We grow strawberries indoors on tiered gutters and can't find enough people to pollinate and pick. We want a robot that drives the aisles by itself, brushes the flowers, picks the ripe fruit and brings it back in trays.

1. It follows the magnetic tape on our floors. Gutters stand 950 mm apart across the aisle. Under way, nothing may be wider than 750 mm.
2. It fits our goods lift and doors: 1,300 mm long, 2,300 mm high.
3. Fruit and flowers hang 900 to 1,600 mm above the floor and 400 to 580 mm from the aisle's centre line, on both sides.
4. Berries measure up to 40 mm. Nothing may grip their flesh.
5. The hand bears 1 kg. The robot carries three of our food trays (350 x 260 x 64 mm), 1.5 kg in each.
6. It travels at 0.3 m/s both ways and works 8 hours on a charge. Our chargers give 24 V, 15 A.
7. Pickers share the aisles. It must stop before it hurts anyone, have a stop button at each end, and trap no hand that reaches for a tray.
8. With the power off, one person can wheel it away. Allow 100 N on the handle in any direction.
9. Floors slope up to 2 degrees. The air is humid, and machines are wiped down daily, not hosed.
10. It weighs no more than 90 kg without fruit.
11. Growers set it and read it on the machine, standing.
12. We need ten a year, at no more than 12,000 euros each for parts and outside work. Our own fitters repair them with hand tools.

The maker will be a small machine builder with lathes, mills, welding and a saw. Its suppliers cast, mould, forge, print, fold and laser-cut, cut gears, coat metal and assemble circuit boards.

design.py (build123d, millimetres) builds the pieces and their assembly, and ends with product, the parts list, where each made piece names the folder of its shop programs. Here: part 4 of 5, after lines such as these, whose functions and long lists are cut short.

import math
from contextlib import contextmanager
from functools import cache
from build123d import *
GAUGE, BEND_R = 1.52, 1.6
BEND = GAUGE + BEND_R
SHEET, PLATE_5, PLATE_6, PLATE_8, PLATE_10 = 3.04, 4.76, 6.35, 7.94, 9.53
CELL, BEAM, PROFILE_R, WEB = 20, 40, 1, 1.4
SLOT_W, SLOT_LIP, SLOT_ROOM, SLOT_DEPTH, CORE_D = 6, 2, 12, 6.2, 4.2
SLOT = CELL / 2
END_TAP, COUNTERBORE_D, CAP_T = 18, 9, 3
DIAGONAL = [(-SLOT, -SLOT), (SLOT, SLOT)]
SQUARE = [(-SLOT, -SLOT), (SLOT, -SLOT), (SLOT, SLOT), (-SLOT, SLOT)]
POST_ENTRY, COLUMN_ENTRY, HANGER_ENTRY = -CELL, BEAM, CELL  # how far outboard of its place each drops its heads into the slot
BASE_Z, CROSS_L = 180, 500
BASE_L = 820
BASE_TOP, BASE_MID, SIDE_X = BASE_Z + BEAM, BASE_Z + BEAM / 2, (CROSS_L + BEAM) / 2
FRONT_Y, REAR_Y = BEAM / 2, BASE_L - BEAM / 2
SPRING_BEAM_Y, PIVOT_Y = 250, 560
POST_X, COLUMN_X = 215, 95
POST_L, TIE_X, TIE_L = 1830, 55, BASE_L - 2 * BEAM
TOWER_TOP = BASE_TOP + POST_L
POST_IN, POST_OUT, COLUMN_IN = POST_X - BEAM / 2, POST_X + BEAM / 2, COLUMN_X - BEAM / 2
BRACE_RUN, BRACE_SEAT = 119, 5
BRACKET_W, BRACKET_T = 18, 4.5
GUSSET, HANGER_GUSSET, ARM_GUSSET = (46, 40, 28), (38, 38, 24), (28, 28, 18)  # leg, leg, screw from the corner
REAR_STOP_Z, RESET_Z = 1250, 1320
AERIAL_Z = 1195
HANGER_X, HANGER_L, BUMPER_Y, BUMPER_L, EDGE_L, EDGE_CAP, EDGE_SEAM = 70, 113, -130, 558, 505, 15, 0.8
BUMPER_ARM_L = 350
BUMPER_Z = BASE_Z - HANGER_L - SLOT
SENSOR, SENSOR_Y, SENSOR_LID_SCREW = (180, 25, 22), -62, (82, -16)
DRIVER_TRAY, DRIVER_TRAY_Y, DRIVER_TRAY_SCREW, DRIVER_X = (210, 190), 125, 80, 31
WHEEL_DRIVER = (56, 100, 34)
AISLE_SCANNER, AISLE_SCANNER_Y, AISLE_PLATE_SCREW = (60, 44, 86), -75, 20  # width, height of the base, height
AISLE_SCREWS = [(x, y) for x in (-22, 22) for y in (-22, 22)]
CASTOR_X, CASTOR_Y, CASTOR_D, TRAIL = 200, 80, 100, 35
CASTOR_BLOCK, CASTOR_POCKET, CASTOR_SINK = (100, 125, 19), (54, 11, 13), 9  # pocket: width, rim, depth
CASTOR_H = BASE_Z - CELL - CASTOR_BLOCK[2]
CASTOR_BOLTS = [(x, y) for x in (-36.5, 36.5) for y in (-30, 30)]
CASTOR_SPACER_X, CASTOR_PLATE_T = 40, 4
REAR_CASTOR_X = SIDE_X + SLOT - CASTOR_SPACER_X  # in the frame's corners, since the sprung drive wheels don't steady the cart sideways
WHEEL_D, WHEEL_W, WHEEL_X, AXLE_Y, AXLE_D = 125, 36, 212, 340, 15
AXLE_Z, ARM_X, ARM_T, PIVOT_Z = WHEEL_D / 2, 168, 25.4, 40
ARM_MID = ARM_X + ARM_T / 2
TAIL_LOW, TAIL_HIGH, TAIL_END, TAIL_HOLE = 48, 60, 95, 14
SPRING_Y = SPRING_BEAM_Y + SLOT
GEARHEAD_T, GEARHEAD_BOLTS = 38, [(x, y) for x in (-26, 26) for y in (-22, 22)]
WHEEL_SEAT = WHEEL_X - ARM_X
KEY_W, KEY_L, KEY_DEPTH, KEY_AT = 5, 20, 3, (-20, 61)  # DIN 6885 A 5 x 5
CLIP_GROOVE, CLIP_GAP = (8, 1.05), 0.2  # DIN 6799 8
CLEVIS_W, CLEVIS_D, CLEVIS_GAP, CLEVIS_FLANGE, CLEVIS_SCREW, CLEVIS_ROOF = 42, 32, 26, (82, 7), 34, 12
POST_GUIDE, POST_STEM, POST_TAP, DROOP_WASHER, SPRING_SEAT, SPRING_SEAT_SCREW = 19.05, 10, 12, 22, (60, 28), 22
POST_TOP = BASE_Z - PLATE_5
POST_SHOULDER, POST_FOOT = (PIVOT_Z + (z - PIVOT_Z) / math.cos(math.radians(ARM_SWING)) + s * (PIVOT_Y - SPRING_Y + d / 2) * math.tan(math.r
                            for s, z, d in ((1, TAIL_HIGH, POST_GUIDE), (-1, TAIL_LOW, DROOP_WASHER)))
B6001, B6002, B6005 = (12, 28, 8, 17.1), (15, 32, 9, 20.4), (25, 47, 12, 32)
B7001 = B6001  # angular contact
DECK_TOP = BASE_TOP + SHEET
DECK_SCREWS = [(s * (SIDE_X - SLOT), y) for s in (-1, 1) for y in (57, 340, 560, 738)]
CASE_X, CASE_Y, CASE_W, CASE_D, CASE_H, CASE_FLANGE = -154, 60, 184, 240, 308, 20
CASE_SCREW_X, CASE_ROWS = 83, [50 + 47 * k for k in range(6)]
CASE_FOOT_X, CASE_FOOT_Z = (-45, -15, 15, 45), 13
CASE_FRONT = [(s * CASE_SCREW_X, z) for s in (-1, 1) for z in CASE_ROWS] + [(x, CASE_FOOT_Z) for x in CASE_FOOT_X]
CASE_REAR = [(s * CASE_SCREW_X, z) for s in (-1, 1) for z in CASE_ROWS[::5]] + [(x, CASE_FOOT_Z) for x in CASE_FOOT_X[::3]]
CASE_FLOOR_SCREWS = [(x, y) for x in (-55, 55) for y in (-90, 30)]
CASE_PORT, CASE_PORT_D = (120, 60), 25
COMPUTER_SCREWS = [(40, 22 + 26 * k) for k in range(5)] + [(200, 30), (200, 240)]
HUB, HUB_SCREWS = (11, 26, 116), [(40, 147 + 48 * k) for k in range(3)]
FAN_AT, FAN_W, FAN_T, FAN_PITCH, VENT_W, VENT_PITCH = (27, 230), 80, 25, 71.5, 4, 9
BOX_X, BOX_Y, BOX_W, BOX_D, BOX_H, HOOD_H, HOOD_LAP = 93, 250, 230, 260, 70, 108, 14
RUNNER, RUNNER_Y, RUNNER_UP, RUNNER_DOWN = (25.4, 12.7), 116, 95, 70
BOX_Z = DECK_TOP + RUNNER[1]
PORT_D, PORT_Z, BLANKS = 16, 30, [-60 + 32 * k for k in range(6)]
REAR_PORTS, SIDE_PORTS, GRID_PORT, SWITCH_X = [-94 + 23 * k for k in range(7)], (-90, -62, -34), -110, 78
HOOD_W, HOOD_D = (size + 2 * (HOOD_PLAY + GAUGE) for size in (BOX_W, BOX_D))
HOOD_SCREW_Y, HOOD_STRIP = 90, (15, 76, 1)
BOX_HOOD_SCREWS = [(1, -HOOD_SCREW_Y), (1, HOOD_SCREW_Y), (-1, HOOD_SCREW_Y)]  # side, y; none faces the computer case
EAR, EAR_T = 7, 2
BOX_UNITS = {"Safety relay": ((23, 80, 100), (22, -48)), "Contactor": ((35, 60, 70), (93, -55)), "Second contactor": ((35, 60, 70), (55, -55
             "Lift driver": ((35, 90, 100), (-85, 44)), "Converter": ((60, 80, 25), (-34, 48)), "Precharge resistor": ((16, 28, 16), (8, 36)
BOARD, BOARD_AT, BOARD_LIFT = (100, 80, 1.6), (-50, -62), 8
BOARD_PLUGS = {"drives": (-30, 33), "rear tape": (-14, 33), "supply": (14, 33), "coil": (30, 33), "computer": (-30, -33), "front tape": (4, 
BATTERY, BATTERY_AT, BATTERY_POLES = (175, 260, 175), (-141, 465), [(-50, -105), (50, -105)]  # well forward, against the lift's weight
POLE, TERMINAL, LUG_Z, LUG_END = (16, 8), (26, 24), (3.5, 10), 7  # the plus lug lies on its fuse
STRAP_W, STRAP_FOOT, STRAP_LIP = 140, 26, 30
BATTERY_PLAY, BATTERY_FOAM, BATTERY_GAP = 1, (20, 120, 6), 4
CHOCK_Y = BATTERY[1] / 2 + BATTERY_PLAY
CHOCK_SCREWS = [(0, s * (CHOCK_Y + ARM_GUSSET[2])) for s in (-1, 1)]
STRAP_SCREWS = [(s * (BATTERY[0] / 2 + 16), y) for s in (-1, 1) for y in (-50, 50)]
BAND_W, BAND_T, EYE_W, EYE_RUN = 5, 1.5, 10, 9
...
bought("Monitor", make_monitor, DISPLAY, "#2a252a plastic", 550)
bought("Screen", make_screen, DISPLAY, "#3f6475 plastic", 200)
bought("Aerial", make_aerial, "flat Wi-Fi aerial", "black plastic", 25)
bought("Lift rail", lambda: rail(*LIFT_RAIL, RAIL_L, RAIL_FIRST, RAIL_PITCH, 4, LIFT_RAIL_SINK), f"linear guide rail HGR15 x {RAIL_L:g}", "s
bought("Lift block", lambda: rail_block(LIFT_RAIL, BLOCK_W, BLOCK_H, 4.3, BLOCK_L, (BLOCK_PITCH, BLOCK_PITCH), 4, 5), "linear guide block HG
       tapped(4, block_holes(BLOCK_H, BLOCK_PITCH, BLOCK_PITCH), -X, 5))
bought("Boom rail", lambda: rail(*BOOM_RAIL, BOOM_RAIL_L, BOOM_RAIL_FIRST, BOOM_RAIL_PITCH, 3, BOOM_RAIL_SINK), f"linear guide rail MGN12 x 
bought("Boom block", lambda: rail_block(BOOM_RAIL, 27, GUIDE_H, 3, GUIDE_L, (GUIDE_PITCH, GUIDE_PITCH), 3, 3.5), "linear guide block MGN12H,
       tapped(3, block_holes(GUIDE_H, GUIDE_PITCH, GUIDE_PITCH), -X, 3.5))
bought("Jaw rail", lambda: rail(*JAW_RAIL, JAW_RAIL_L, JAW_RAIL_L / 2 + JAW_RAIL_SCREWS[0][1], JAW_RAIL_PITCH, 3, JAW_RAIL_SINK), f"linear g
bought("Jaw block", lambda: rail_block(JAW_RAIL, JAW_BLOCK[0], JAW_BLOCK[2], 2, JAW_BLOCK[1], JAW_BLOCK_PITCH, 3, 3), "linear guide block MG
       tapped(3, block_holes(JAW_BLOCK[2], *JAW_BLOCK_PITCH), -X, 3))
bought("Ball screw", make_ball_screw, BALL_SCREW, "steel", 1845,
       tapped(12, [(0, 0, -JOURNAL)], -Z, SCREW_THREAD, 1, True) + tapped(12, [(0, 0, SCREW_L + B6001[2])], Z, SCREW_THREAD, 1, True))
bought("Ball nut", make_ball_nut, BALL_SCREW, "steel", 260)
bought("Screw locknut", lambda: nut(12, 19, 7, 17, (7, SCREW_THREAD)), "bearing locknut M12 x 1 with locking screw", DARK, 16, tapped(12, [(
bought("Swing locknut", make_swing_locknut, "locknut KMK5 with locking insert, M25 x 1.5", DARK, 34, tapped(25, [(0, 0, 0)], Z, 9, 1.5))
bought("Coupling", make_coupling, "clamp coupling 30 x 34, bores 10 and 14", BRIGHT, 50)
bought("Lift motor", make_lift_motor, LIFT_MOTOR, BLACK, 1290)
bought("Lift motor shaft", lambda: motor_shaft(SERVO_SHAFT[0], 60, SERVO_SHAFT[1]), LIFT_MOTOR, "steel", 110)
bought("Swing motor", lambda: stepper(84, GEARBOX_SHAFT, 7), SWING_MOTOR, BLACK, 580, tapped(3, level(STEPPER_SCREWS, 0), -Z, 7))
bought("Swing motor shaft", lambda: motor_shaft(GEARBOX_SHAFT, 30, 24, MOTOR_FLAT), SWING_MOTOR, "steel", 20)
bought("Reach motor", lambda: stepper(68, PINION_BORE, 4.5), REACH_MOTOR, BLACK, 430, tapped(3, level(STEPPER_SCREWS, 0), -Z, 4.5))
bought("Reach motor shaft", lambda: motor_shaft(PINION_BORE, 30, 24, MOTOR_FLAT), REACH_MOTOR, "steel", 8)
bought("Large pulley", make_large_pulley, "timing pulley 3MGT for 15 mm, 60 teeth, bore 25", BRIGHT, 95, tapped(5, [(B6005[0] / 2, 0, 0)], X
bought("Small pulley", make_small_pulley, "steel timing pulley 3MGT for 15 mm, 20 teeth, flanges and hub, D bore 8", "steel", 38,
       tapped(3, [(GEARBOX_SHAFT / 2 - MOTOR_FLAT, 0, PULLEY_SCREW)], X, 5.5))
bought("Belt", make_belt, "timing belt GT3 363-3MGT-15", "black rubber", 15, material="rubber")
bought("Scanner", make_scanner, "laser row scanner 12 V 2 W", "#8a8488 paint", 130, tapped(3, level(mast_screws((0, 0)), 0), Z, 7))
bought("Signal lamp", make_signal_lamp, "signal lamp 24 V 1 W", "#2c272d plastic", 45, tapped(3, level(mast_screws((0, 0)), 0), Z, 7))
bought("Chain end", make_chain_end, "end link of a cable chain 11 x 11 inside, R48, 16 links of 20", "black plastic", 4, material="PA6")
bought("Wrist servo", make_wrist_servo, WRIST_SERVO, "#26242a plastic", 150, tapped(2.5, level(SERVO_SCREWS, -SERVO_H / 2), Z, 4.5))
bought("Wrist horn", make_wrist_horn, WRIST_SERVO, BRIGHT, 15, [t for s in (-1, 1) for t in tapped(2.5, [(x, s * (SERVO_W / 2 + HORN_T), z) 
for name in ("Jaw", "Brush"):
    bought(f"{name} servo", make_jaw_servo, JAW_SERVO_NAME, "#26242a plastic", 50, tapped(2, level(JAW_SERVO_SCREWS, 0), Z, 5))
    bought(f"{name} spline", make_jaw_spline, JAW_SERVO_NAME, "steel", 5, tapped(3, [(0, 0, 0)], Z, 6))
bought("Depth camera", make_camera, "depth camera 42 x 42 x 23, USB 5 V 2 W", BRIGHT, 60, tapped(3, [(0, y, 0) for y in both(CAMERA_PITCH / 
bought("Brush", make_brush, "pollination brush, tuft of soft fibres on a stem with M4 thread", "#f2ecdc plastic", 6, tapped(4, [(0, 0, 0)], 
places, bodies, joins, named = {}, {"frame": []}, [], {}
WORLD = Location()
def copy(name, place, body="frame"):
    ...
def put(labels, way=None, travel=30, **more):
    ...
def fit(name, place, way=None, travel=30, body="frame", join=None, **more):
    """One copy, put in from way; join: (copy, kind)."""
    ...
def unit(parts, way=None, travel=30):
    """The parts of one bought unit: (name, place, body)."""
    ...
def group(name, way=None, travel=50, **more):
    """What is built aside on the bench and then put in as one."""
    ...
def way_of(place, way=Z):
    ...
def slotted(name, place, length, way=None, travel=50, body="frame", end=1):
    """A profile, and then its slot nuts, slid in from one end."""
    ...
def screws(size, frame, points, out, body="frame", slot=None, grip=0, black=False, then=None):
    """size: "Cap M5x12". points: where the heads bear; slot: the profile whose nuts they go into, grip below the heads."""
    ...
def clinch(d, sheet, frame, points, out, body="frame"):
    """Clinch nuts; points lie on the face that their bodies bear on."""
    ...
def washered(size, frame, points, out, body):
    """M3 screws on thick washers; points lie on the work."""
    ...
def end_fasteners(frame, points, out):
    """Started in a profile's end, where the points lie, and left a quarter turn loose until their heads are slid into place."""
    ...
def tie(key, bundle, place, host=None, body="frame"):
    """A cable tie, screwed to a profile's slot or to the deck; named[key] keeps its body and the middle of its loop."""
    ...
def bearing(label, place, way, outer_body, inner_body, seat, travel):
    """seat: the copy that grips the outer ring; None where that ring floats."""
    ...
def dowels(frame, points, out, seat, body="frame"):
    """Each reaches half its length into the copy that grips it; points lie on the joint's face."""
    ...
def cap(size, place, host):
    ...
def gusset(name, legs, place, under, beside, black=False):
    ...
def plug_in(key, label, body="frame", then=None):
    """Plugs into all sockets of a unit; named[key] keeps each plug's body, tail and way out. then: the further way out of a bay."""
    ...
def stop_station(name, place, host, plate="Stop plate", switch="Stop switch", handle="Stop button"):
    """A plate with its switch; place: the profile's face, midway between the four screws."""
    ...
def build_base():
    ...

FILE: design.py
def build_case():
    case = Pos(CASE_X, CASE_Y, DECK_TOP)
    left, back = case * Pos(-CASE_W / 2, 0, 0), case * at((0, CASE_D, 0), -Y, X)

    def wall_nuts(sheet, chosen):
        clinch(4, sheet, case, [(x, 2 * GAUGE, z) for x, z in CASE_FRONT if chosen(x)], Y)
        clinch(4, sheet, case, [(x, CASE_D - 2 * GAUGE, z) for x, z in CASE_REAR if chosen(x)], -Y)

    with group("computer case", Z):
        fit("Case front", case * at((0, 0, 0), Y, -X))
        with group("case floor", -Z):
            floor = fit("Case floor", case * Pos(0, CASE_D / 2, 0))
            wall_nuts(floor, lambda x: x in CASE_FOOT_X)
            clinch(4, floor, case * Pos(0, CASE_D / 2, 0), level(CASE_FLOOR_SCREWS, GAUGE), Z)
        with group("case left", -X):
            wall_nuts(fit("Case left", case * at((-CASE_W / 2, CASE_D / 2, 0), X, Y)), lambda x: x == -CASE_SCREW_X)
        plug_in("computer", fit("Computer", left * Pos(GAUGE, 0, 0), X, 190))
        screws("Cap M4x8", left, [(0, y, z) for y, z in COMPUTER_SCREWS], -X, black=True)
        fit("USB hub", left * Pos(0, *HUB_SCREWS[1]), -X)
        screws("Button M4x20", left, [(1.5 - HUB[0], y, z) for y, z in HUB_SCREWS], -X, black=True)
        with group("case right", X):
            right = fit("Case right", case * at((CASE_W / 2, CASE_D / 2, 0), -X, -Y))
            wall_nuts(right, lambda x: x == CASE_SCREW_X)
            fit("Grommet 25", case * at((CASE_W / 2, *CASE_PORT), X), X, 8, join=(right, "snap"))
        screws("Button M4x6", case, [(x, 0, z) for x, z in CASE_FRONT], -Y)
        with group("case back", Y):
            fit("Case back", back)
            fit("Fan", back * Pos(*FAN_AT, GAUGE), -Y)
            screws("Button M4x35", back, level(fan_screws(), 0), -Z)
            put([copy("Lock nut M4", back * Pos(*p, GAUGE + FAN_T)) for p in fan_screws()], -Y, 12)
        screws("Button M4x6", back, level(CASE_REAR, 0), -Z)
    screws("Button M4x8", case, [(x, CASE_D / 2 + y, -SHEET) for x, y in CASE_FLOOR_SCREWS], -Z)


def build_control_box():
    box, lap = Pos(BOX_X, BOX_Y, BOX_Z), BOX_H - HOOD_LAP / 2
    with group("control box", Z):
        base = fit("Box base", box)
        clinch(4, base, box, [(*p, 0) for size, centre in BOX_UNITS.values() for p in ears(size, centre)], -Z)
        for s, y in BOX_HOOD_SCREWS:
            clinch(4, base, box, [(s * (BOX_W / 2 - GAUGE), y, lap)], X * -s)
        for p in board_holes():
            fit("Standoff", box * Pos(*p, 0), -Z, 12, join=(base, "press"))
        for y in both(RUNNER_Y):
            fit("Box runner", box * Pos(0, y, -RUNNER[1]), -Z)
        screws("Button M5x12", box, [(x, y, GAUGE) for x in both(RUNNER_UP) for y in both(RUNNER_Y)], Z)
        for name, ports in (("Blanking plug", [((x, -BOX_D / 2, PORT_Z), -Y) for x in BLANKS]),
                            ("Grommet 16", [((x, BOX_D / 2, PORT_Z), Y) for x in REAR_PORTS] + [((-BOX_W / 2, y, PORT_Z), -X) for y in SIDE_PORTS]
                             + [((BOX_W / 2, GRID_PORT, PORT_Z), X)])):
            for p, out in ports:
                fit(name, box * at(p, out), out, 8, join=(base, "snap"))
        switch, socket = box * at((SWITCH_X, BOX_D / 2, PORT_Z), Y), box * at((BOX_W / 2, 0, PORT_Z), X)
        named["isolator"] = unit([("Isolator", switch, "frame"), ("Isolator knob", switch, "isolator")], Y, 45) + [switch]
        fit("Ring nut", switch * at((0, 0, -GAUGE), -Z), -Y, 40)
        fit("Control board", box * Pos(*BOARD_AT, BOARD_LIFT), Z, 80)
        screws("Button M3x6", box, level(board_holes(), BOARD_LIFT + BOARD[2]), Z)
        for name, (size, centre) in BOX_UNITS.items():
            fit(name, box * Pos(*centre, GAUGE), Z, 110)
            screws("Button M4x6", box, level(ears(size, centre), GAUGE + EAR_T), Z)
        fit("Charging socket", socket, X, 45)
        fit("Ring nut", socket * at((0, 0, -GAUGE), -Z), -X, 40)
        top = BOX_H - HOOD_LAP + HOOD_H
        hood = fit("Box hood", box * at((0, 0, top), -Z, X), Z, 60)
        fit("Hood strip", box * at((BEND_R + (HOOD_STRIP[0] - BOX_W) / 2, -HOOD_D / 2, top - BEND - HOOD_STRIP[1] / 2), -Y, X), -Y, 10, join=(hood, "glue"))
        for s, y in BOX_HOOD_SCREWS:
            screws("Button M4x8", box, [(s * HOOD_W / 2, y, lap)], X * s)
    screws("Cap M5x12", Pos(BOX_X, BOX_Y, BASE_TOP), [(x, y, 0) for x in both(RUNNER_DOWN) for y in both(RUNNER_Y)], -Z)


def build_deck(beams):
    battery = Pos(*BATTERY_AT, DECK_TOP)
    with group("deck", path=[[0, 0, 40], [600, 0, 0]]):
        deck = fit("Deck", Pos(0, 0, BASE_TOP))
        clinch(5, deck, battery, level(STRAP_SCREWS + CHOCK_SCREWS, -SHEET), -Z)
        clinch(4, deck, WORLD, [(*p, BASE_TOP) for _, p in DECK_TIES.values()], -Z)
        build_case()
        build_control_box()
        for key, (bundle, p) in DECK_TIES.items():
            tie(key, bundle, at((*p, DECK_TOP), Z, X * math.copysign(1, p[0])))
        for s in (-1, 1):
            fit("Arm gusset", battery * at((0, s * CHOCK_Y, 0), Z, Y * s), Z)
        screws("Cap M5x10", battery, level(CHOCK_SCREWS, BRACKET_T), Z)
        fit("Battery", battery, Z, 200)
        for s, side in ((-1, "left"), (1, "right")):
            lip = battery * at((0, 0, BATTERY[2] + BATTERY_GAP + GAUGE), -Z, X * s)
            with group(f"{side} battery strap", Z, 200):
                strap = fit("Battery strap", lip)
                fit("Battery foam", lip * Pos((BATTERY[0] - STRAP_LIP) / 2, 0, GAUGE), -Z, 10, join=(strap, "glue"))
        screws("Button M5x8", battery, level(STRAP_SCREWS, GAUGE), Z)
        for name, pole in zip(("Minus terminal", "Terminal fuse"), BATTERY_POLES):
            fit(name, battery * at((*pole, BATTERY[2] + POLE[1]), Z, -X), Z, 15)
    for s, host in ((-1, beams["left"]), (1, beams["right"])):
        screws("Button M5x8", WORLD, [(x, y, DECK_TOP) for x, y in DECK_SCREWS if x * s > 0], Z, slot=host, grip=SHEET)


def build_bumper(name, end, beam):
    """Bumper and tape sensor at one end of the base."""
    ahead, arms = way_of(end, -Y), []
    for s in (-1, 1):
        x = s * HANGER_X
        corner, run = end * at((x - s * SLOT, SLOT, BASE_Z), -Z, X * -s), HANGER_GUSSET[2]
        with group(f"{name} hanger {len(arms) + 1}", path=[list(way_of(end, X) * (s * HANGER_ENTRY)), [0, 0, -50]]):
            hanger = slotted("Hanger", end * Pos(x, SLOT, BASE_Z - HANGER_L), HANGER_L, end=-1)
            end_fasteners(end, [(x, SLOT, BASE_Z)], Z)
            fit("Hanger gusset", corner, way_of(corner, X))
            screws("Cap M5x10", corner, [(BRACKET_T, 0, run)], X, slot=hanger, grip=BRACKET_T)
        screws("Cap M5x10", corner, [(run, 0, BRACKET_T)], Z, slot=beam, grip=BRACKET_T)
        arms.append(slotted("Bumper arm", end * at((x, BUMPER_Y, BUMPER_Z), Y, Z), BUMPER_ARM_L, -Z, end=-1))
        screws("Cap M5x30", end, [(x, SLOT, BUMPER_Z - SLOT + SLOT_DEPTH)], -Z, black=True)
        gusset("Arm gusset", ARM_GUSSET, end * at((x, 0, BUMPER_Z + SLOT), Z, -Y), arms[-1], hanger, True)
    bar = {"copy": fit("Bumper bar", end * at((CAP_T - BUMPER_L / 2, BUMPER_Y - SLOT, BUMPER_Z), X, Y), ahead)}
    screws("Cap M5x30", end, [(x, BUMPER_Y - CELL + SLOT_DEPTH, BUMPER_Z) for x in both(HANGER_X)], -Y, black=True)
    fit("Bumper edge", end * Pos(0, BUMPER_Y - CELL, BUMPER_Z), ahead, join=(bar["copy"], "glue"))
    with group(f"{name} tape sensor", -Z, 20):
        plug_in(f"{name} tape", fit("Tape sensor", end * Pos(0, SENSOR_Y, BUMPER_Z - SLOT)))
    for s, arm in zip((-1, 1), arms):
        cap(CELL, end * at((s * (BUMPER_L / 2 - CAP_T), BUMPER_Y - SLOT, BUMPER_Z), X * s, Y), bar)
        screws("Cap M5x20", end, [(s * HANGER_X, SENSOR_Y, BUMPER_Z - SLOT - SENSOR[2] + SENSOR_SINK)], -Z, slot=arm, grip=SENSOR[2] - SENSOR_SINK)
    return arms


def build_aisle_scanner(end, arms):
    plate = end * Pos(0, AISLE_SCANNER_Y, BUMPER_Z + SLOT)
    with group("aisle scanner", Z, 160):
        fit("Scanner plate", plate)
        plug_in("aisle scanner", fit("Aisle scanner", plate * Pos(0, 0, SHEET), Z))
        screws("Cap M3x8", plate, level(AISLE_SCREWS, 0), -Z)
    for x, arm in zip(both(HANGER_X), arms):
        screws("Button M5x8", plate, [(x, y, SHEET) for y in both(AISLE_PLATE_SCREW)], Z, slot=arm, grip=SHEET)


def build_castors(name, end, beams):
    front = name == "front"
    half_track, beam = (CASTOR_X, beams[FRONT_Y]) if front else (REAR_CASTOR_X, beams[REAR_Y])
    for s in (-1, 1):
        for x in both(CASTOR_SPACER_X):
            start = (s * half_track + x, CAP_T * front, BASE_Z - SLOT)
            spacer = {"copy": fit("Castor spacer" if front else "Rear castor spacer", end * at(start, Y, Z), -Z)}
            if front:
                cap(CELL, end * at(start, -Y, X), spacer)
        seat = end * Pos(s * half_track, 0, CASTOR_H)
        side = "left" if seat.position.X < 0 else "right"
        fit("Castor block" if front else "Rear castor block", seat, -Z)
        for x in both(CASTOR_SPACER_X):
            host = beam if half_track + s * x < CROSS_L / 2 else beams[side]
            screws("Cap M5x35", seat, [(x, FRONT_Y + y, CASTOR_SINK) for y in both(SLOT)], -Z, slot=host, grip=BASE_Z - CASTOR_H - CASTOR_SINK)
        swivel = (seat * Pos(0, CASTOR_Y if front else FRONT_Y, 0)).position
        hub, label = swivel + Vector(0, -TRAIL, CASTOR_D / 2 - CASTOR_H), f"{name} {side} castor"
        parts = unit([("Castor plate", Pos(swivel), "frame"), ("Castor fork", Pos(swivel), label), ("Castor wheel", at(hub, X), f"{label} wheel")], -Z)
        screws("Cap M8x16", Pos(swivel), level(CASTOR_BOLTS, -CASTOR_PLATE_T), -Z, black=True)
        named.setdefault("castors", []).append((label, swivel, hub, parts))


def build_driver_tray(arms):
    tray = Pos(0, DRIVER_TRAY_Y, BUMPER_Z + SLOT)
    with group("driver tray", Y, 200):
        sheet = fit("Driver tray", tray)
        clinch(4, sheet, tray, [(*p, 0) for x in both(DRIVER_X) for p in ears(WHEEL_DRIVER, (x, 0))], -Z)
        for x, side in zip(both(DRIVER_X), ("left", "right")):
            driver, _ = unit([("Wheel driver", tray * Pos(x, 0, GAUGE), "frame"), ("Driver lamp", tray * Pos(x - 8, -WHEEL_DRIVER[1] / 2, 16), "frame")], Z, 40)
            screws("Button M4x6", tray, level(ears(WHEEL_DRIVER, (x, 0)), GAUGE + EAR_T), Z)
            plug_in(f"{side} driver", driver)
    for x, arm in zip(both(HANGER_X), arms):
        screws("Button M5x6", tray, [(x, y, GAUGE) for y in both(DRIVER_TRAY_SCREW)], Z, slot=arm, grip=GAUGE)


def build_drive(s, side, beams):
    arm, wheel_body, out = f"{side} drive arm", f"{side} wheel", X * s
    axle = at((s * ARM_X, AXLE_Y, AXLE_Z), out, Y * s)
    pivot, spring = Vector(s * ARM_MID, PIVOT_Y, PIVOT_Z), Vector(s * ARM_MID, SPRING_Y, 0)
    clevis, rotor = at(pivot, -Y, X), at((s * (ARM_X - GEARHEAD_T), AXLE_Y, AXLE_Z + MOTOR_RISE), -out, -Y)
    seat, foot = Pos(spring + Z * POST_TOP), at(spring + Z * POST_FOOT, -Z)
    fit("Clevis", clevis, -Z)
    screws("Cap M5x12", clevis, [(x, BASE_Z - PIVOT_Z - CLEVIS_FLANGE[1], z) for x in both(CLEVIS_SCREW) for z in both(SLOT)], -Y, slot=beams[PIVOT_Y], grip=CLEVIS_FLANGE[1])
    with group(f"{side} drive unit", -Z, 60):
        lever = fit("Drive arm", at((s * ARM_MID - ARM_T / 2, AXLE_Y, AXLE_Z), X, Y), body=arm)
        fit("Pivot bush", at(pivot - out * 12.5, out), out, body=arm, join=(lever, "press"))
        rings = [bearing("6002", axle, out, arm, wheel_body, lever, 30)]
        fit("Axle outer spacer", axle * Pos(0, 0, B6002[2]), out, body=arm)
        fit("Axle inner spacer", axle * Pos(0, 0, B6002[2]), out, body=wheel_body)
        rings.append(bearing("6002", axle * Pos(0, 0, ARM_T - B6002[2]), out, arm, wheel_body, lever, 30))
        shaft = fit("Axle", axle, out, 70, wheel_body)
        joins.extend([ring, shaft, "press"] for ring in rings)
        for z in KEY_AT:
            fit("Key", axle * Pos(0, 0, z), Z, 6, wheel_body)
        gearhead, output, motor, *brake = unit([("Gearmotor", axle, arm), ("Gearmotor output", axle, wheel_body), ("Wheel motor", rotor, arm), ("Wheel brake", rotor, arm),
                                                ("Brake lever", rotor, f"{side} brake release")], -out, 45)
        plug_in(f"{side} motor", motor, arm)
        fit("Axle cover", axle * Pos(0, 0, ARM_T), out, 60, arm)
        screws("Cap M5x40", axle, level(GEARHEAD_BOLTS, ARM_T + SHEET), Z, arm)
        tyre = fit("Drive wheel", axle * Pos(0, 0, WHEEL_SEAT + WHEEL_W / 2), out, 45, wheel_body)
        for z, way in ((WHEEL_SEAT + WHEEL_W, Z), (-GEARHEAD_T, -Z)):
            face = axle * at((0, 0, z), way)
            fit("Axle washer", face, way_of(face), 50, wheel_body)
            screws("Cap M6x20", face, [(0, 0, PLATE_5)], Z, wheel_body)
        coil = fit("Drive spring", Pos(spring + Z * TAIL_HIGH), Z, 20)
        with group(f"{side} spring post", Z, 150):
            post = fit("Spring post", Pos(foot.position))
            fit("Spring seat", seat, Z)
            screws("Flat M4x12", seat, [(0, 0, PLATE_5)], Z)
        washer = fit("Droop washer", foot, -Z, 10)
        screws("Cap M5x12", foot, [(0, 0, SHEET)], Z)
    fit("Pivot pin", at(pivot + out * (CLEVIS_W / 2), out), out, 60)
    fit("E clip", at(pivot - out * (CLEVIS_W / 2 + CLIP_GAP + 0.02), -out, Z), -Z, 12)
    screws("Cap M5x10", seat, [(x, 0, 0) for x in both(SPRING_SEAT_SCREW)], -Z, slot=beams[SPRING_BEAM_Y], grip=PLATE_5)
    named[side] = dict(lever=lever, motor=[gearhead, output], brake=brake, rotor=rotor, tyre=tyre, coil=coil, post=post, washer=washer, pivot=pivot, spring=spring, axle=axle.position)


def build_post(s, side, beam):
    foot = Pos(s * POST_X, FRONT_Y, BASE_TOP)
    with group(f"{side} post", path=[[s * POST_ENTRY, 0, 0], [0, 0, 50]]):
        post = slotted("Upright", foot, POST_L)
        end_fasteners(foot, level(DIAGONAL, 0), -Z)
    plate = at((s * POST_X, 0, BASE_TOP), -Y, X)
    fit("Foot plate", plate, -Y)
    for y, host in ((-SLOT, beam), (SLOT, post)):
        screws("Button M5x8", plate, [(x, y, SHEET) for x in both(SLOT)], Z, slot=host, grip=SHEET)
    gusset("Post gusset", GUSSET, at((s * POST_IN, FRONT_Y - SLOT, BASE_TOP), Z, X * -s), beam, post)
    low, high = Vector(s * (POST_IN - BRACE_RUN), FRONT_Y + SLOT, BASE_TOP), Vector(s * POST_IN, FRONT_Y + SLOT, BASE_TOP + BRACE_RUN)
    fit("Brace", at((low + high) / 2, high - low, Vector(-s, 0, 1)), Y)
    screws("Cap M5x10", WORLD, [low + Z * BRACE_SEAT], Z, slot=beam, grip=BRACE_SEAT)
    screws("Cap M5x10", WORLD, [high - X * (s * BRACE_SEAT)], X * -s, slot=post, grip=BRACE_SEAT)
    return post

def build_column(s, side):
    face, inward = at((s * COLUMN_IN, RAIL_Y, 0), Z, X * -s), X * -s
    foot = Pos(s * COLUMN_X, REAR_Y, BASE_TOP)
    with group(f"{side} column", path=[[s * COLUMN_ENTRY, 0, 0], [0, 0, 50]]):
        column = slotted("Upright", foot, POST_L)
        end_fasteners(foot, level(SQUARE, 0), -Z)
        fit("Lift rail", face * Pos(0, 0, RAIL_Z), inward)
        grip = RAIL_W - LIFT_RAIL_SINK
        screws("Cap M4x14", face, [(grip, 0, RAIL_Z + RAIL_FIRST + k * RAIL_PITCH) for k in RAIL_SCREWS], X, slot=column, grip=grip)
        blocks = [fit("Lift block", face * Pos(0, 0, LIFT_Z + z), Z, 800, "platform") for z in BLOCK_AT]
        for z, way, block_label in ((RAIL_Z, Z, blocks[0]), (RAIL_Z + RAIL_L, -Z, blocks[1])):
            centre = Z * z - way * (RAIL_STOP[2] / 2)
            stop = fit("Rail stop", face * Pos(centre), inward)
            screws("Cap M5x30", face, [centre + Vector(RAIL_STOP[0], 0, h) for h in both(RAIL_STOP_SCREW)], X, slot=column, grip=RAIL_STOP[0])
            buffer = fit("Buffer", face * at((RAIL_STOP[0] - 5.2, 0, z), -way), way, 10, join=(stop, "glue"))
            named.setdefault("lift stops", []).append([block_label, buffer])
        fit("Cheek", at((s * (CHEEK_X - PLATE_10 / 2) - PLATE_10 / 2, RAIL_Y, LIFT_Z), X, Y), inward, body="platform")
        screws("Cap M4x14", Pos(s * (CHEEK_X - PLATE_10), RAIL_Y, LIFT_Z), [(0, y, z) for y, z in block_screws()], inward, "platform")
        duct = at((s * (COLUMN_X + BEAM / 2), RAIL_Y, DUCT_Z), Z, Y * -s)
        fit("Cable duct", duct, -inward)
        screws("Button M5x6", duct, [(0, DUCT_WALL, z) for z in DUCT_SCREWS], Y, slot=column, grip=DUCT_WALL)
        for k, z in enumerate(COLUMN_TIES):
            tie(f"{side} column tie {k}", 19 if s < 0 else 9, at((s * (COLUMN_X + BEAM / 2), REAR_Y + SLOT, z), -inward, -Y), column)
        for k, (z, tie_z) in enumerate(zip(LIMIT_Z, LIMIT_TIES) if s > 0 else ()):
            switch = at((COLUMN_X - SLOT, REAR_Y - BEAM / 2, z), -Y, X)
            fit("Limit switch", switch, -Y)
            screws("Cap M4x12", switch, [(0, 0, LIMIT_SWITCH[2])], Z, slot=column, grip=LIMIT_SWITCH[2])
            tie(f"limit tie {k}", 4, at((COLUMN_X + BEAM / 2, REAR_Y + SLOT, tie_z), X, -Y), column)
    return column


def screw_support(name, place, columns, way, floating):
    """Housing, bearings and cover, on a plate across the columns. The foot's angular contact pair, face to face, takes the thrust; the head's one bearing slides in its seat, against a wave spring."""
    inward, back, cover = way_of(place), HOUSING_BACK + PLATE_6, place if floating else place * Pos(0, 0, RING_PROUD)
    with group(name, way, 60):
        housing = fit("Screw housing", place)
        if floating:
            rings = [bearing("6001", place * Pos(0, 0, -HEAD_FLOAT - B6001[2]), inward, "frame", "lift screw", None, 20)]
            fit("Wave spring", place * Pos(0, 0, -HEAD_FLOAT), inward, 20)
        else:
            rings = [bearing("7001", cover * Pos(0, 0, -k * B7001[2]), inward, "frame", "lift screw", housing, 20) for k in (2, 1)]
        fit("Screw cover", cover, inward)
        screws("Cap M4x14", cover, level(COVER_SCREWS, PLATE_6), Z, black=True)
        fit("Lift plate", place * at((0, back, 0), -Y, X), Y)
        dowels(place, [(x, HOUSING_BACK, -HOUSING_H / 2) for x in both(HOUSING_DOWEL)], Y, housing)
        screws("Cap M5x16", place, [(x, back, -HOUSING_H / 2) for x in both(HOUSING_SCREW)], Y)
    for s, column in zip((-1, 1), columns):
        x = s * way_of(place, X).X * (COLUMN_X + SLOT)
        screws("Cap M5x12", place, [(x, back, z) for z in LIFT_PLATE_ROWS], Y, slot=column, grip=PLATE_6)
    return rings


SWING = Pos(0, SWING_Y, LIFT_Z + PLATE_6)
WRIST = SWING * Pos(WRIST_U, BOOM_V, WRIST_Z)
HORN = WRIST * Rot(0, -WRIST_PARK, 0)
HAND = HORN * Pos(HAND_U, 0, 0)
HAND_AHEAD, HAND_UP = way_of(HAND, X), way_of(HAND)


def build_platform():
    motor = SWING * at((0, PULLEY_SPAN, 0), -Z, X)
    with group("platform", Z, 900):
        plate = fit("Platform", Pos(0, 0, LIFT_Z), body="platform")
        for s in (-1, 1):
            fit("Platform side", at((s * (PLATFORM_HALF + SHEET / 2) - SHEET / 2, PLATFORM_FRONT, LIFT_Z), X, Y), X * s, body="platform")
            screws("Button M3x8", WORLD, [(s * (PLATFORM_HALF + SHEET), PLATFORM_FRONT + y, LIFT_Z + PLATE_6 / 2) for y in PLATFORM_SIDE_SCREWS], X * s, "platform")
        for name, port in zip(("Trunk grommet", "Platform grommet"), PLATFORM_PORTS):
            fit(name, Pos(*port, LIFT_Z + PLATE_6), Z, 12, "platform", (plate, "snap"))
        node = fit("Arm node", Pos(*NODE_AT, LIFT_Z + PLATE_6), Z, body="platform")
        screws("Button M4x8", WORLD, level(ears(NODE, NODE_AT), LIFT_Z + PLATE_6 + EAR_T), Z, "platform")
        plug_in("node", node, "platform")
        with group("swing bearing", Z):
            housing = fit("Swing housing", SWING, body="platform")
            rings = [bearing("6005", SWING * Pos(0, 0, SWING_BODY[1] - SWING_LIP[1] - B6005[2]), -Z, "platform", "table", housing, 80)]
            fit("Swing outer spacer", SWING * Pos(0, 0, B6005[2]), -Z, 60, "platform")
            fit("Swing inner spacer", SWING * Pos(0, 0, B6005[2]), -Z, 60, "table")
            rings.append(bearing("6005", SWING, -Z, "platform", "table", housing, 20))
        dowels(SWING, level(SWING_DOWELS, 0), Z, plate, "platform")
        screws("Cap M5x14", SWING, level(SWING_SCREWS, SWING_FLANGE[1]), Z, "platform")
        shaft = fit("Swing shaft", SWING, Z, 110, "table")
        joins.extend([ring, shaft, "press"] for ring in rings)
        fit("Large pulley", SWING * Pos(0, 0, BELT_Z), -Z, 35, "table")
        screws("Set M5x12", SWING, [(B6005[0] / 2 - SHAFT_FLAT[1] + 12, 0, BELT_Z)], X, "table")
        fit("Swing locknut", SWING * at((0, 0, BELT_Z - PULLEY_HALF), -Z), -Z, 12, "table")
        with group("swing drive", Z, 40):
            stator, _ = unit([("Swing motor", motor, "platform"), ("Swing motor shaft", motor, "swing rotor")])
            fit("Small pulley", SWING * Pos(0, PULLEY_SPAN, BELT_Z), -Z, 25, "swing rotor")
            screws("Set M3x5", SWING, [(GEARBOX_SHAFT / 2 - MOTOR_FLAT + 5, PULLEY_SPAN, BELT_Z + PULLEY_SCREW)], X, "swing rotor")
        plug_in("swing motor", stator, "platform")
        washered("Cap M3x12", motor, level(STEPPER_SCREWS, PLATE_6), Z, "platform")
        # The belt is hooked over the small pulley, slid onto the large one with the motor pushed in, and then tensioned
        fit("Belt", SWING * Pos(0, 0, BELT_Z), body="platform", in_place="wound")
        fit("Belt guard", SWING * Pos(0, 0, -PLATE_6), -Z, 40, "platform")
        screws("Cap M4x40", SWING, [(0, y, -PLATE_6 - GUARD_H) for y in GUARD_SCREWS], -Z, "platform")
        for p in SWING_BUFFERS:
            fit("Swing buffer", SWING * Pos(*p, 0), Z, 10, "platform")
    screws("Cap M5x16", WORLD, level(platform_screws(), LIFT_Z + PLATE_6), Z, "platform")


def build_lift(columns):
    foot, head = Pos(0, SCREW_Y, FOOT_Z), at((0, SCREW_Y, HEAD_Z), -Z, -X)
    mount, end = foot * Pos(0, 0, -MOUNT_DROP), RING_PROUD - JOURNAL - SCREW_THREAD
    rings = screw_support("screw foot", foot, columns, Y, floating=False)
    build_platform()
    spindle, _ = unit([("Ball screw", foot * Pos(0, 0, RING_PROUD), "lift screw"), ("Ball nut", Pos(0, SCREW_Y, LIFT_Z + PLATE_6), "platform")], Z, 1700)
    screws("Cap M4x16", Pos(0, SCREW_Y, LIFT_Z + PLATE_6), level(NUT_SCREWS, NUT_FLANGE), Z, "platform")
    rings += screw_support("screw head", head, columns, Z, floating=True)
    joins.extend([ring, spindle, "press"] for ring in rings)
    fit("Screw locknut", foot * Pos(0, 0, end), -Z, 35, "lift screw")
    fit("Screw locknut", head * Pos(0, 0, -HEAD_FLOAT - B6001[2] - SCREW_THREAD), Z, 20, "lift screw")
    coupling = fit("Coupling", mount * Pos(0, 0, SERVO_SHAFT[1] - 16), -Z, 20, "lift screw", (spindle, "clamp"))
    with group("lift motor", path=[[0, 0, -42], [0, 100, 0]]):
        bracket = fit("Motor mount", mount)
        stator, rotor = unit([("Lift motor", mount, "frame"), ("Lift motor shaft", mount, "lift screw")], -Z, 40)
        screws("Cap M5x16", mount, level(MOUNT_SCREWS, -SERVO_FLANGE), -Z)
    joins.append([coupling, rotor, "clamp"])
    plug_in("lift motor", stator)
    dowels(mount, [(x, HOUSING_BACK, MOUNT_T / 2) for x in both(HOUSING_DOWEL)], Y, bracket)
    screws("Cap M5x16", mount, [(x, HOUSING_BACK + PLATE_6, MOUNT_T / 2) for x in both(HOUSING_SCREW)], Y)


def servo_hub(name, servo, rotor):
    """A pinion or hub, screwed onto a servo's spline."""
    place = servo * Pos(0, 0, -HUB_GAP - JAW_HUB[1] - JAW_PINION_W)
    fit(name, place, way_of(place, -Z), 25, rotor)
    washered("Cap M3x14", place, [(0, 0, 0)], -Z, rotor)
    return place


def build_finger(s, name, body):
    top = HAND * Pos(0, s * JAW, FINGER_Z + PLATE_6)
    on_back, (to_block, to_rack) = top * at((0, 0, 0), -Z, X), finger_screws(s)
    with group(body, HAND_UP, 25):
        plate = fit(name, on_back, body=body)
        fit("Jaw rack", top * at((-s * (JAW_RACK_U + JAW_RACK / 2), 0, -PLATE_6 - JAW_RACK / 2), X * s, Y * -s), -HAND_UP, 10, body)
        screws("Button M3x12", on_back, level(to_rack, 0), -Z, body)
        fit("Finger pad", top * at((FINGER_TIP - PAD_L / 2, s * PAD_T, -PLATE_6 / 2), Y * -s, X), Y * -s, 5, body, (plate, "glue"))
        for cutter, z in (("Blade spacer", 0), ("Blade", GAUGE)) if s > 0 else (("Anvil", 0),):
            fit(cutter, top * Pos(0, 0, z), HAND_UP, 10, body)
        screws("Button M2.5x8", top, [(u, s * v, GAUGE + BLADE_T if s > 0 else ANVIL_T) for u, v in BLADE_SCREWS], Z, body)
    screws("Button M3x8", on_back, level(to_block, 0), -Z, body)


def build_hand():
    jaw, brush, camera, guide = HAND * JAW_SERVO_AT, HAND * BRUSH_SERVO_AT, HAND * CAMERA_SEAT, HAND * at((JAW_RAIL_U, 0, HAND_DECK[1]), Y, Z)
    spline, below = Pos(0, 0, -SPLINE_L - HUB_GAP), list(HAND_UP * -40)
    with group("hand", HAND_AHEAD, 50):
        body = fit("Hand body", HAND, body="hand")
        for out, points in ((Z, level(JAW_RAIL_SCREWS, HAND_DECK[1])), (-X, [(HAND_BACK, y, z) for y, z in YOKE_SCREWS])):
            for p in points:
                fit("Insert", HAND * at(p, out), way_of(HAND, out), 6, "hand", (body, "press"))
        brush_servo = copy("Brush servo", brush, "hand")
        put([brush_servo, copy("Brush spline", brush * spline, "brush")], path=[[0, -SPLINE_L - 1, 0], below])
        jaw_servo, _ = unit([("Jaw servo", jaw, "hand"), ("Jaw spline", jaw * spline, "jaw rotor")], -HAND_UP, 45)
        screws("Cap M2x6", brush, level(JAW_SERVO_SCREWS, -HAND_WALL), -Z, "hand")
        screws("Cap M2x6", jaw, level(JAW_SERVO_SCREWS, HAND_DECK[0] - HAND_DECK[1] + SERVO_SINK), -Z, "hand")
        plug_in("brush servo", brush_servo, "hand", below)
        plug_in("jaw servo", jaw_servo, "hand", below)
        fit("Hand floor", HAND * Pos(0, 0, HAND_LOW - GAUGE), -HAND_UP, body="hand")
        screws("Tapping 2.9x9.5", HAND, level(HAND_FLOOR_SCREWS, HAND_LOW - GAUGE), -Z, "hand")
        servo_hub("Jaw pinion", jaw, "jaw rotor")
        fit("Jaw rail", guide * Pos(0, 0, -JAW_RAIL_L / 2), HAND_UP, body="hand")
        screws("Cap M3x8", HAND, level(JAW_RAIL_SCREWS, HAND_DECK[1] + JAW_RAIL[1] - JAW_RAIL_SINK), Z, "hand")
        for s, side in ((1, "blade finger"), (-1, "anvil finger")):
            fit("Jaw block", guide * Pos(0, 0, s * (JAW_BLOCK_V + JAW)), -Y, 2 * HAND_HALF, side)
        build_finger(1, "Finger", "blade finger")
        build_finger(-1, "Anvil finger", "anvil finger")
        with group("hood", HAND_UP):
            fit("Hand hood", HAND, body="hand")
            eye = fit("Depth camera", camera, way_of(camera), body="hand")
            screws("Cap M3x6", camera, [(-HAND_WALL, y, 0) for y in both(CAMERA_PITCH / 2)], -X, "hand")
        screws("Tapping 2.9x9.5", HAND, level(HOOD_SCREWS, HAND_TOP + HOOD_WALL), Z, "hand")
        plug_in("camera", eye, "hand")
        fit("Yoke", HORN * at((YOKE_REACH, 0, 0), -X, Y), -HAND_AHEAD, body="hand")
        screws("Button M3x6", HORN, [(YOKE_REACH - GAUGE, y, z) for y, z in YOKE_SCREWS], -X, "hand")
        fit("Brush", servo_hub("Brush hub", brush, "brush") * at((BRUSH_HUB / 2, 0, JAW_PINION_W / 2), X), HAND_UP, 10, "brush")
    for s in (-1, 1):
        screws("Cap M2.5x4", HORN, [(x, s * (SERVO_W / 2 + HORN_T + GAUGE), z) for x, z in HORN_SCREWS], Y * s, "hand")


def chain_anchor(name, place, k, points, host):
    """A folded ledge with one end of the cable chain, screwed to a profile's slot."""
    body, seat = host["body"], SWING * Pos(CHAIN_END_U[k], CHAIN_V, CHAIN_SEAT[k])
    with group(name.lower(), way_of(place), 30):
        clinch(3, fit(name, place, body=body), seat, [(u, 0, -GAUGE) for u in both(CHAIN_END_SCREW)], -Z, body)
        fit("Chain end", seat, Z, 10, body)
        screws("Button M3x6", seat, [(u, 0, CHAIN_END_FLOOR) for u in both(CHAIN_END_SCREW)], Z, body)
    screws("Button M4x6", place, level(points, GAUGE), Z, body, host, GAUGE)


def build_boom():
    under, over = SWING * Pos(0, BOOM_V, BOOM_TOP - CELL), SWING * Pos(0, BOOM_V, BOOM_TOP)
    nose = GUIDE_AT[1] + GUIDE_L / 2 + OVERTRAVEL
    tail = GUIDE_AT[0] - GUIDE_L / 2 - REACH - OVERTRAVEL
    start, grip = (nose + tail - BOOM_RAIL_L) / 2, BOOM_RAIL[1] - BOOM_RAIL_SINK
    with group("boom", Z):
        boom = slotted("Boom", under * at((BOOM_TAIL, 0, SLOT), X, Y), BOOM_L, body="boom")
        fit("Boom rail", under * at((start, 0, 0), X, -Z), -Z, body="boom")
        screws("Cap M3x8", under, [(start + BOOM_RAIL_FIRST + k * BOOM_RAIL_PITCH, 0, -grip) for k in BOOM_RAIL_SCREWS], -Z, "boom", boom, grip)
        for u in GUIDE_AT:
            fit("Boom block", under * at((u, 0, 0), X, -Z), X, 120, "table")
        for u in (nose + BOOM_STOP[0] / 2, tail - BOOM_STOP[0] / 2):
            fit("Boom stop", under * Pos(u, 0, -PLATE_6), -Z, body="boom")
            screws("Cap M3x12", under, [(u, 0, -PLATE_6)], -Z, "boom", boom, PLATE_6)
        for k, u in enumerate(BOOM_TIES):
            tie(f"boom tie {k}", 10, over * at((u, -SLOT, -SLOT), -Y, Z), boom, "boom")
        chain_anchor("Chain trough", SWING * at((0, BOOM_V - SLOT, CHAIN_SEAT[0]), -Y, X), 0, [(u, -TROUGH_RISE) for u in TROUGH_SCREWS], boom)
        fit("Rack", over * Pos(PINION_U, 0, 0), Z, body="boom")
        screws("Button M4x14", over, [(PINION_U + u, 0, RACK) for u in RACK_SCREWS], Z, "boom", boom, RACK)
        fit("Wrist seat", over * Pos(WRIST_U, 0, 0), Z, body="boom")
        screws("Flat M4x10", over, [(WRIST_U + u, 0, PLATE_5) for u in SEAT_SCREWS], Z, "boom", boom, PLATE_5)
        servo, _ = unit([("Wrist servo", WRIST, "boom"), ("Wrist horn", HORN, "hand")], Z)
        plug_in("wrist servo", servo, "boom")
        screws("Cap M2.5x8", over, [(WRIST_U + u, v, 0) for u, v in SERVO_SCREWS], -Z, "boom")
        build_hand()


def build_arm():
    top = SWING * Pos(0, 0, TABLE_TOP + MAST_L)
    plate = SWING * at((PINION_U, TABLE_FAR + PLATE_5, PINION_Z), -Y, X)
    motor = plate * Rot(0, 0, 90)
    with group("arm", Z, 60):
        fit("Table", SWING * Pos(0, 0, TABLE_Z), body="table")
        fit("Swing stop pin", SWING * Pos(SWING_PIN_U, 0, TABLE_Z - SWING_PIN_L), -Z, body="table")
        screws("Cap M6x20", SWING, [(SWING_PIN_U, 0, TABLE_TOP)], Z, "table")
        build_boom()
        washered("Cap M3x12", SWING, level(guide_screws(), TABLE_Z), -Z, "table")
        with group("reach drive", Y, 40):
            fit("Reach motor plate", plate, body="table")
            stator, _ = unit([("Reach motor", motor, "table"), ("Reach motor shaft", motor, "reach rotor")], Y)
            plug_in("reach motor", stator, "table")
            screws("Cap M3x8", plate, level(STEPPER_SCREWS, PLATE_5), Z, "table")
            pinion = SWING * at((PINION_U, BOOM_V - PINION_W / 2, PINION_Z), Y, -Z)
            fit("Reach pinion", pinion, -Y, 25, "reach rotor")
            screws("Set M3x5", pinion, [(MOTOR_FLAT - PINION_BORE / 2 - 5, 0, PINION_W + PINION_HUB[1] / 2)], -X, "reach rotor")
        screws("Cap M4x12", SWING, [(PINION_U + u, TABLE_FAR + PLATE_5, TABLE_Z + PLATE_8 / 2) for u in both(MOTOR_PLATE_SCREW)], Y, "table")
        with group("mast", Z):
            foot = SWING * Pos(*MAST_AT, TABLE_TOP)
            mast = slotted("Mast", foot, MAST_L, body="table")
            for key, z, (bundle, out, toward) in zip(("low", "high", "rear"), MAST_TIES, ((12, Y, -Z), (12, Y, Z), (7, -X, -Y))):
                tie(f"{key} mast tie", bundle, foot * at(out * SLOT + Z * z, out, toward), mast, "table")
            chain_anchor("Chain bracket", SWING * at((MAST_AT[0], MAST_AT[1] + SLOT, CHAIN_SEAT[1]), Y, -X), 1, [(0, z) for z in CHAIN_BRACKET_SCREWS], mast)
        screws("Cap M5x20", SWING, [(*MAST_AT, TABLE_Z)], -Z, "table")
        with group("mast head", Z):
            fit("Mast plate", top, body="table")
            for name, centre in (("Scanner", SCANNER_AT), ("Signal lamp", LAMP_AT)):
                fit(name, top * Pos(*centre, SHEET), Z, body="table")
                screws("Cap M3x8", top, level(mast_screws(centre), 0), -Z, "table")
        screws("Cap M5x16", top, [(*MAST_AT, SHEET)], Z, "table")
    dowels(SWING, level(TABLE_DOWELS, TABLE_Z), Z, "Swing shaft-1", "table")
    screws("Cap M5x14", SWING, level(TABLE_SCREWS, TABLE_TOP), Z, "table")


def build_top():
    middle, beams, ties = TOWER_TOP + BEAM / 2, [], []
    for name, x, y in (("Front top beam", POST_X, FRONT_Y), ("Rear top beam", COLUMN_X, REAR_Y)):
        half = x + BEAM / 2
        end_fasteners(WORLD, [(s * x + a, y + b, TOWER_TOP) for s in (-1, 1) for a, b in DIAGONAL], Z)
        beams.append((half, y, {"copy": fit(name, at((-half, y, middle), X, Y), X, 2 * half + CELL)}))
    for s in (-1, 1):
        place = at((s * TIE_X, BEAM, middle), Y, Z)
        with group(f"top tie {len(ties) + 1}", X * s, POST_OUT):
            ties.append(slotted("Top tie", place, TIE_L))
            end_fasteners(place, level(DIAGONAL, 0), -Z)
            end_fasteners(place, level(DIAGONAL, TIE_L), Z)
    for half, y, beam in beams:
        for s in (-1, 1):
            cap(BEAM, at((s * half, y, middle), X * s, Y), beam)
    plug_in("grid sender", fit("Grid sender", at((0, GRID_Y, TOWER_TOP), -Z, -X), -Z))
    for x, host in zip(both(TIE_X - SLOT), ties):
        screws("Cap M4x30", WORLD, [(x, GRID_Y, TOWER_TOP - GRID[2])], -Z, slot=host, grip=GRID[2])
    tie("top tie", 4, at((TIE_X + BEAM / 2, TOP_TIE_Y, middle + SLOT), X, -Z), ties[1])


def build_shelves(posts):
    receiver = Pos(0, GRID_Y, SHELF_Z[0] + GRID_RISE)
    with group("lowest shelf", -Y, 340):
        shelves = [fit("Shelf", Pos(0, 0, SHELF_Z[0]))]
        clinch(4, shelves[0], receiver, grid_screws(-GRID[1] / 2 - GAUGE), -Y)
        plug_in("grid receiver", fit("Grid receiver", receiver, Y))
        screws("Button M4x20", receiver, grid_screws(GRID[1] / 2), Y, black=True)
    shelves += [fit("Shelf", Pos(0, 0, z), -Y, 320) for z in SHELF_Z[1:]]
    for z, shelf in zip(SHELF_Z, shelves):
        for s, post in zip((-1, 1), posts):
            screws("Cap M5x6", WORLD, [(s * (POST_IN - GAUGE), SLOT, z + h) for h in SHELF_SCREWS], X * -s, slot=post, grip=GAUGE, black=True, then=[[0, -60, 20]])
        fit("Tray", Pos(0, TRAY_Y, z + GAUGE), join=(shelf, "rests"), path=[[0, 0, SHELF_LIP + 2], [0, -SHELF_D, 0]])
    for k, z in enumerate(GRID_TIES):
        tie(f"grid tie {k}", 8 if z < SHELF_Z[0] else 4, at((POST_X + SLOT, BEAM, z), Y, -X), posts[1])
    aerial = at((-POST_OUT, FRONT_Y + SLOT, AERIAL_Z), -X, -Y)
    fit("Aerial", aerial, -X)
    screws("Cap M5x10", aerial, [(0, -38, 5)], Z, slot=posts[0], grip=5, black=True)
    for k, z in enumerate(POST_TIES):
        tie(f"post tie {k}", 8, at((SLOT - POST_X, BEAM, z), Y, -X), posts[0])


FACING = Vector(0, -math.cos(math.radians(MONITOR_TILT)), math.sin(math.radians(MONITOR_TILT)))
DISPLAY_AT = at((0, HANDLE_Y, HANDLE_Z), FACING, X) * Pos(0, MONITOR_UP, MONITOR_OUT)


def build_display(bar):
    clamp = at((0, HANDLE_Y, HANDLE_Z), X, FACING)
    with group("display", FACING, 60):
        jaw = fit("Display clamp", clamp)
        seat = DISPLAY_AT * Pos(0, 0, -CUSHION_GAP)
        strap = fit("Display strap", seat, FACING)
        screws("Flat M4x12", seat, [(0, v - MONITOR_UP, 0) for v in both(CLAMP_NECK)], Z)
        for p in CUSHIONS:
            fit("Cushion", seat * Pos(*p, 0), FACING, 10, join=(strap, "glue"))
        monitor, _ = unit([("Monitor", DISPLAY_AT, "frame"), ("Screen", DISPLAY_AT, "frame")], FACING)
        plug_in("display", monitor)
        for s in (-1, 1):
            corner = DISPLAY_AT * at((s * MONITOR[0] / 2, -s * MONITOR[1] / 2, 0), Z, X * s)
            fit("Display claw", corner, way_of(corner, (X - Y).normalized()), 40)
        screws("Button M4x8", DISPLAY_AT, level(claw_screws(), -STRAP_BACK - CLAW_T), -Z)
    fit("Display clamp cap", clamp, -FACING, 20, join=(bar, "clamp"))
    joins.append([jaw, bar, "clamp"])
    screws("Cap M5x25", clamp, [(-CLAMP_SLIT / 2 - CLAMP_EAR - 4, y, z) for y, z in CLAMP_SCREWS], -X, black=True)
    screws("Set M5x12", clamp, [(CLAMP_LOCK, math.sqrt((PIPE_D / 2) ** 2 - (CLAMP_LOCK - 1.9) ** 2) + 12, 0)], Y)  # the rim of its point bites the pipe, and keeps the tilt


def build_handle(posts):
    set_screw, brackets = PIPE_D / 2 + 5, []
    for s, post in zip((-1, 1), posts):
        holders = [at((s * HANDLE_X, -RING_R, z), Z * s, X * s) for z in (BRACKET_Z, RING_Z)]
        for name, place in zip(("Handle bracket", "Handle ring"), holders):
            fit(name, place, -Y)
            screws("Cap M5x10", place, [(-TAB_SCREW, RING_R - TAB_T, 0)], -Y, slot=post, grip=TAB_T, black=True)
        tube = fit("Handle post", Pos(s * HANDLE_X, -RING_R, HANDLE_POST_Z), Z, 180)
        for z, out in ((HANDLE_POST_Z, -Z), (HANDLE_POST_Z + HANDLE_POST_L, Z)):
            fit("Pipe cap", at((s * HANDLE_X, -RING_R, z), out), out, 10, join=(tube, "press"))
        for place in holders:
            screws("Set M5x5", place, [(set_screw, 0, 0)], X)
        brackets.append(holders[0])
    with group("handle", Z, 60):
        bar = fit("Handle bar", at((ELBOW_RUN - HANDLE_X, HANDLE_Y, HANDLE_Z), X, Y))
        for s in (-1, 1):
            corner = Pos(s * HANDLE_X, HANDLE_Y, HANDLE_Z)
            fit("Elbow", corner * at((0, 0, 0), Z, X * -s), X * s)
            foot = corner * Pos(0, 0, -ELBOW_DROP - HANDLE_LEG_L)
            leg = fit("Handle leg", foot * at((0, 0, 0), Z, Y), -Z)
            fit("Pipe cap", foot * at((0, 0, 0), -Z), -Z, 10, join=(leg, "press"))
            screws("Button M4x10", corner, [(-s * (ELBOW_RUN + PIPE_SCREW), PIPE_D / 2, 0), (0, PIPE_D / 2, -ELBOW_DROP - PIPE_SCREW)], Y)
        build_display(bar)
    for place in brackets:
        screws("Set M5x5", place, [(set_screw, HANDLE_Y + RING_R, 0)], X)


def build_robot():
    # The chassis is built on its back ...
    beams, rear = build_base(), at((0, BASE_L, 0), Z, -X)
    build_driver_tray(build_bumper("front", WORLD, beams[FRONT_Y]))
    build_aisle_scanner(rear, build_bumper("rear", rear, beams[REAR_Y]))
    for s, side in ((-1, "left"), (1, "right")):
        build_drive(s, side, beams)
    build_castors("rear", rear, beams)
    # ... takes its uprights while it lies on its side, before the front castors cover the posts' screws ...
    posts = [build_post(s, side, beams[FRONT_Y]) for s, side in ((-1, "left"), (1, "right"))]
    build_castors("front", WORLD, beams)
    columns = [build_column(s, side) for s, side in ((-1, "left"), (1, "right"))]
    # ... and is then stood on its wheels.
    build_deck(beams)
    stop_station("front stop", at((0, 0, BASE_MID), -Y, X), beams[FRONT_Y])
    stop_station("rear stop", at((COLUMN_X, BASE_L, REAR_STOP_Z), Y, -Z), columns[1])
    stop_station("reset", at((COLUMN_X, BASE_L, RESET_Z), Y, -Z), columns[1], "Reset plate", "Reset switch", "Reset knob")
    build_lift(columns)
    build_arm()
    build_top()
    build_shelves(posts)
    build_handle(posts)


def filled(steps):
    """The order without the steps of profiles that take no nuts."""
    return [{**s, "steps": filled(s["steps"])} if "group" in s else s for s in steps if "group" in s or s["put"]]

def copies(name):
    shape = with_sockets(makers[name](), SOCKETS.get(name, ()))
    return [place * shape for place in places[name]]


def hinge(name, on, point, axis, moves=None, **more):
    return {"name": name, "type": "hinge", "on": on, "moves": moves or name, "at": list(point), "axis": list(axis), **more}


def slide(name, on, point, axis, span, moves=None, **more):
    return {"name": name, "type": "slide", "on": on, "moves": moves or name, "at": list(point), "axis": list(axis), "range": list(span), **more}


# ---------------------------------------------------------------- the harness

BLACK_LEAD, RED_LEAD, GREY_LEAD = "black rubber", "#b8231c plastic", "#a9a3a6 plastic"


def on(body, place, *points):
    return [(body, (place * Pos(*p)).position) for p in points]


def fixed(*points):
    return on("frame", WORLD, *points)


def boxed(*points):
    return on("frame", Pos(BOX_X, BOX_Y, BOX_Z), *points)


def lead(key, run, index=0):
    """From a plug's tail straight out."""
    body, tail, out = named[key][index]
    return [(body, tail), (body, tail + out * run)]


def terminal(name, x, run):
    """From the terminal strip of a unit in the control box, straight to the rear."""
    (_, long, high), (cx, cy) = BOX_UNITS[name]
    return boxed(*[(cx + x, cy + long / 2 - 12 + y, GAUGE + high - 4) for y in (0, run)])


def header(name, rise):
    """From a connector of the control board, straight up."""
    x, y = BOARD_PLUGS[name]
    return boxed(*[(BOARD_AT[0] + x, BOARD_AT[1] + y, z) for z in (BOARD_LIFT + BOARD[2], rise)])


def cable(d, finish, corners, most=80):
    """Straight from corner to corner, with each corner rounded as widely as its legs allow."""
    points = [p for _, p in corners]
    legs = [b - a for a, b in zip(points, points[1:])]
    ways = [leg.normalized() for leg in legs]
    share = [0, *[math.tan(math.radians(a.get_angle(b)) / 2) for a, b in zip(ways, ways[1:])], 0]
    room = [leg.length / max(a + b, 0.001) for leg, a, b in zip(legs, share, share[1:])]
    stations = [(corners[0][0], points[0], ways[0])]
    for k in range(1, len(points) - 1):
        back = min(most, room[k - 1], room[k]) * share[k]
        stations += [(corners[k][0], points[k] - ways[k - 1] * back, ways[k - 1]), (corners[k][0], points[k] + ways[k] * back, ways[k])]
    stations.append((corners[-1][0], points[-1], ways[-1]))
    kept = [s for s, after in zip(stations, stations[1:]) if (s[1] - after[1]).length > 0.5] + stations[-1:]
    return {"d": d, "finish": finish, "through": [[body, [round(c, 2) for c in p], [round(c, 3) for c in way]] for body, p, way in kept]}


def held(key, way, shift=(0, 0, 0)):
    """Straight through a cable tie, shifted from the middle of its loop."""
    body, middle = named[key]
    return [(body, middle + Vector(*shift) + way * run) for run in both(BAND_W / 2 + 1)]


def fused(x, y, rise):
    """From the fuse block's top, straight up."""
    return boxed((x, y, GAUGE + BOX_UNITS["Fuse block"][0][2]), (x, y, rise))
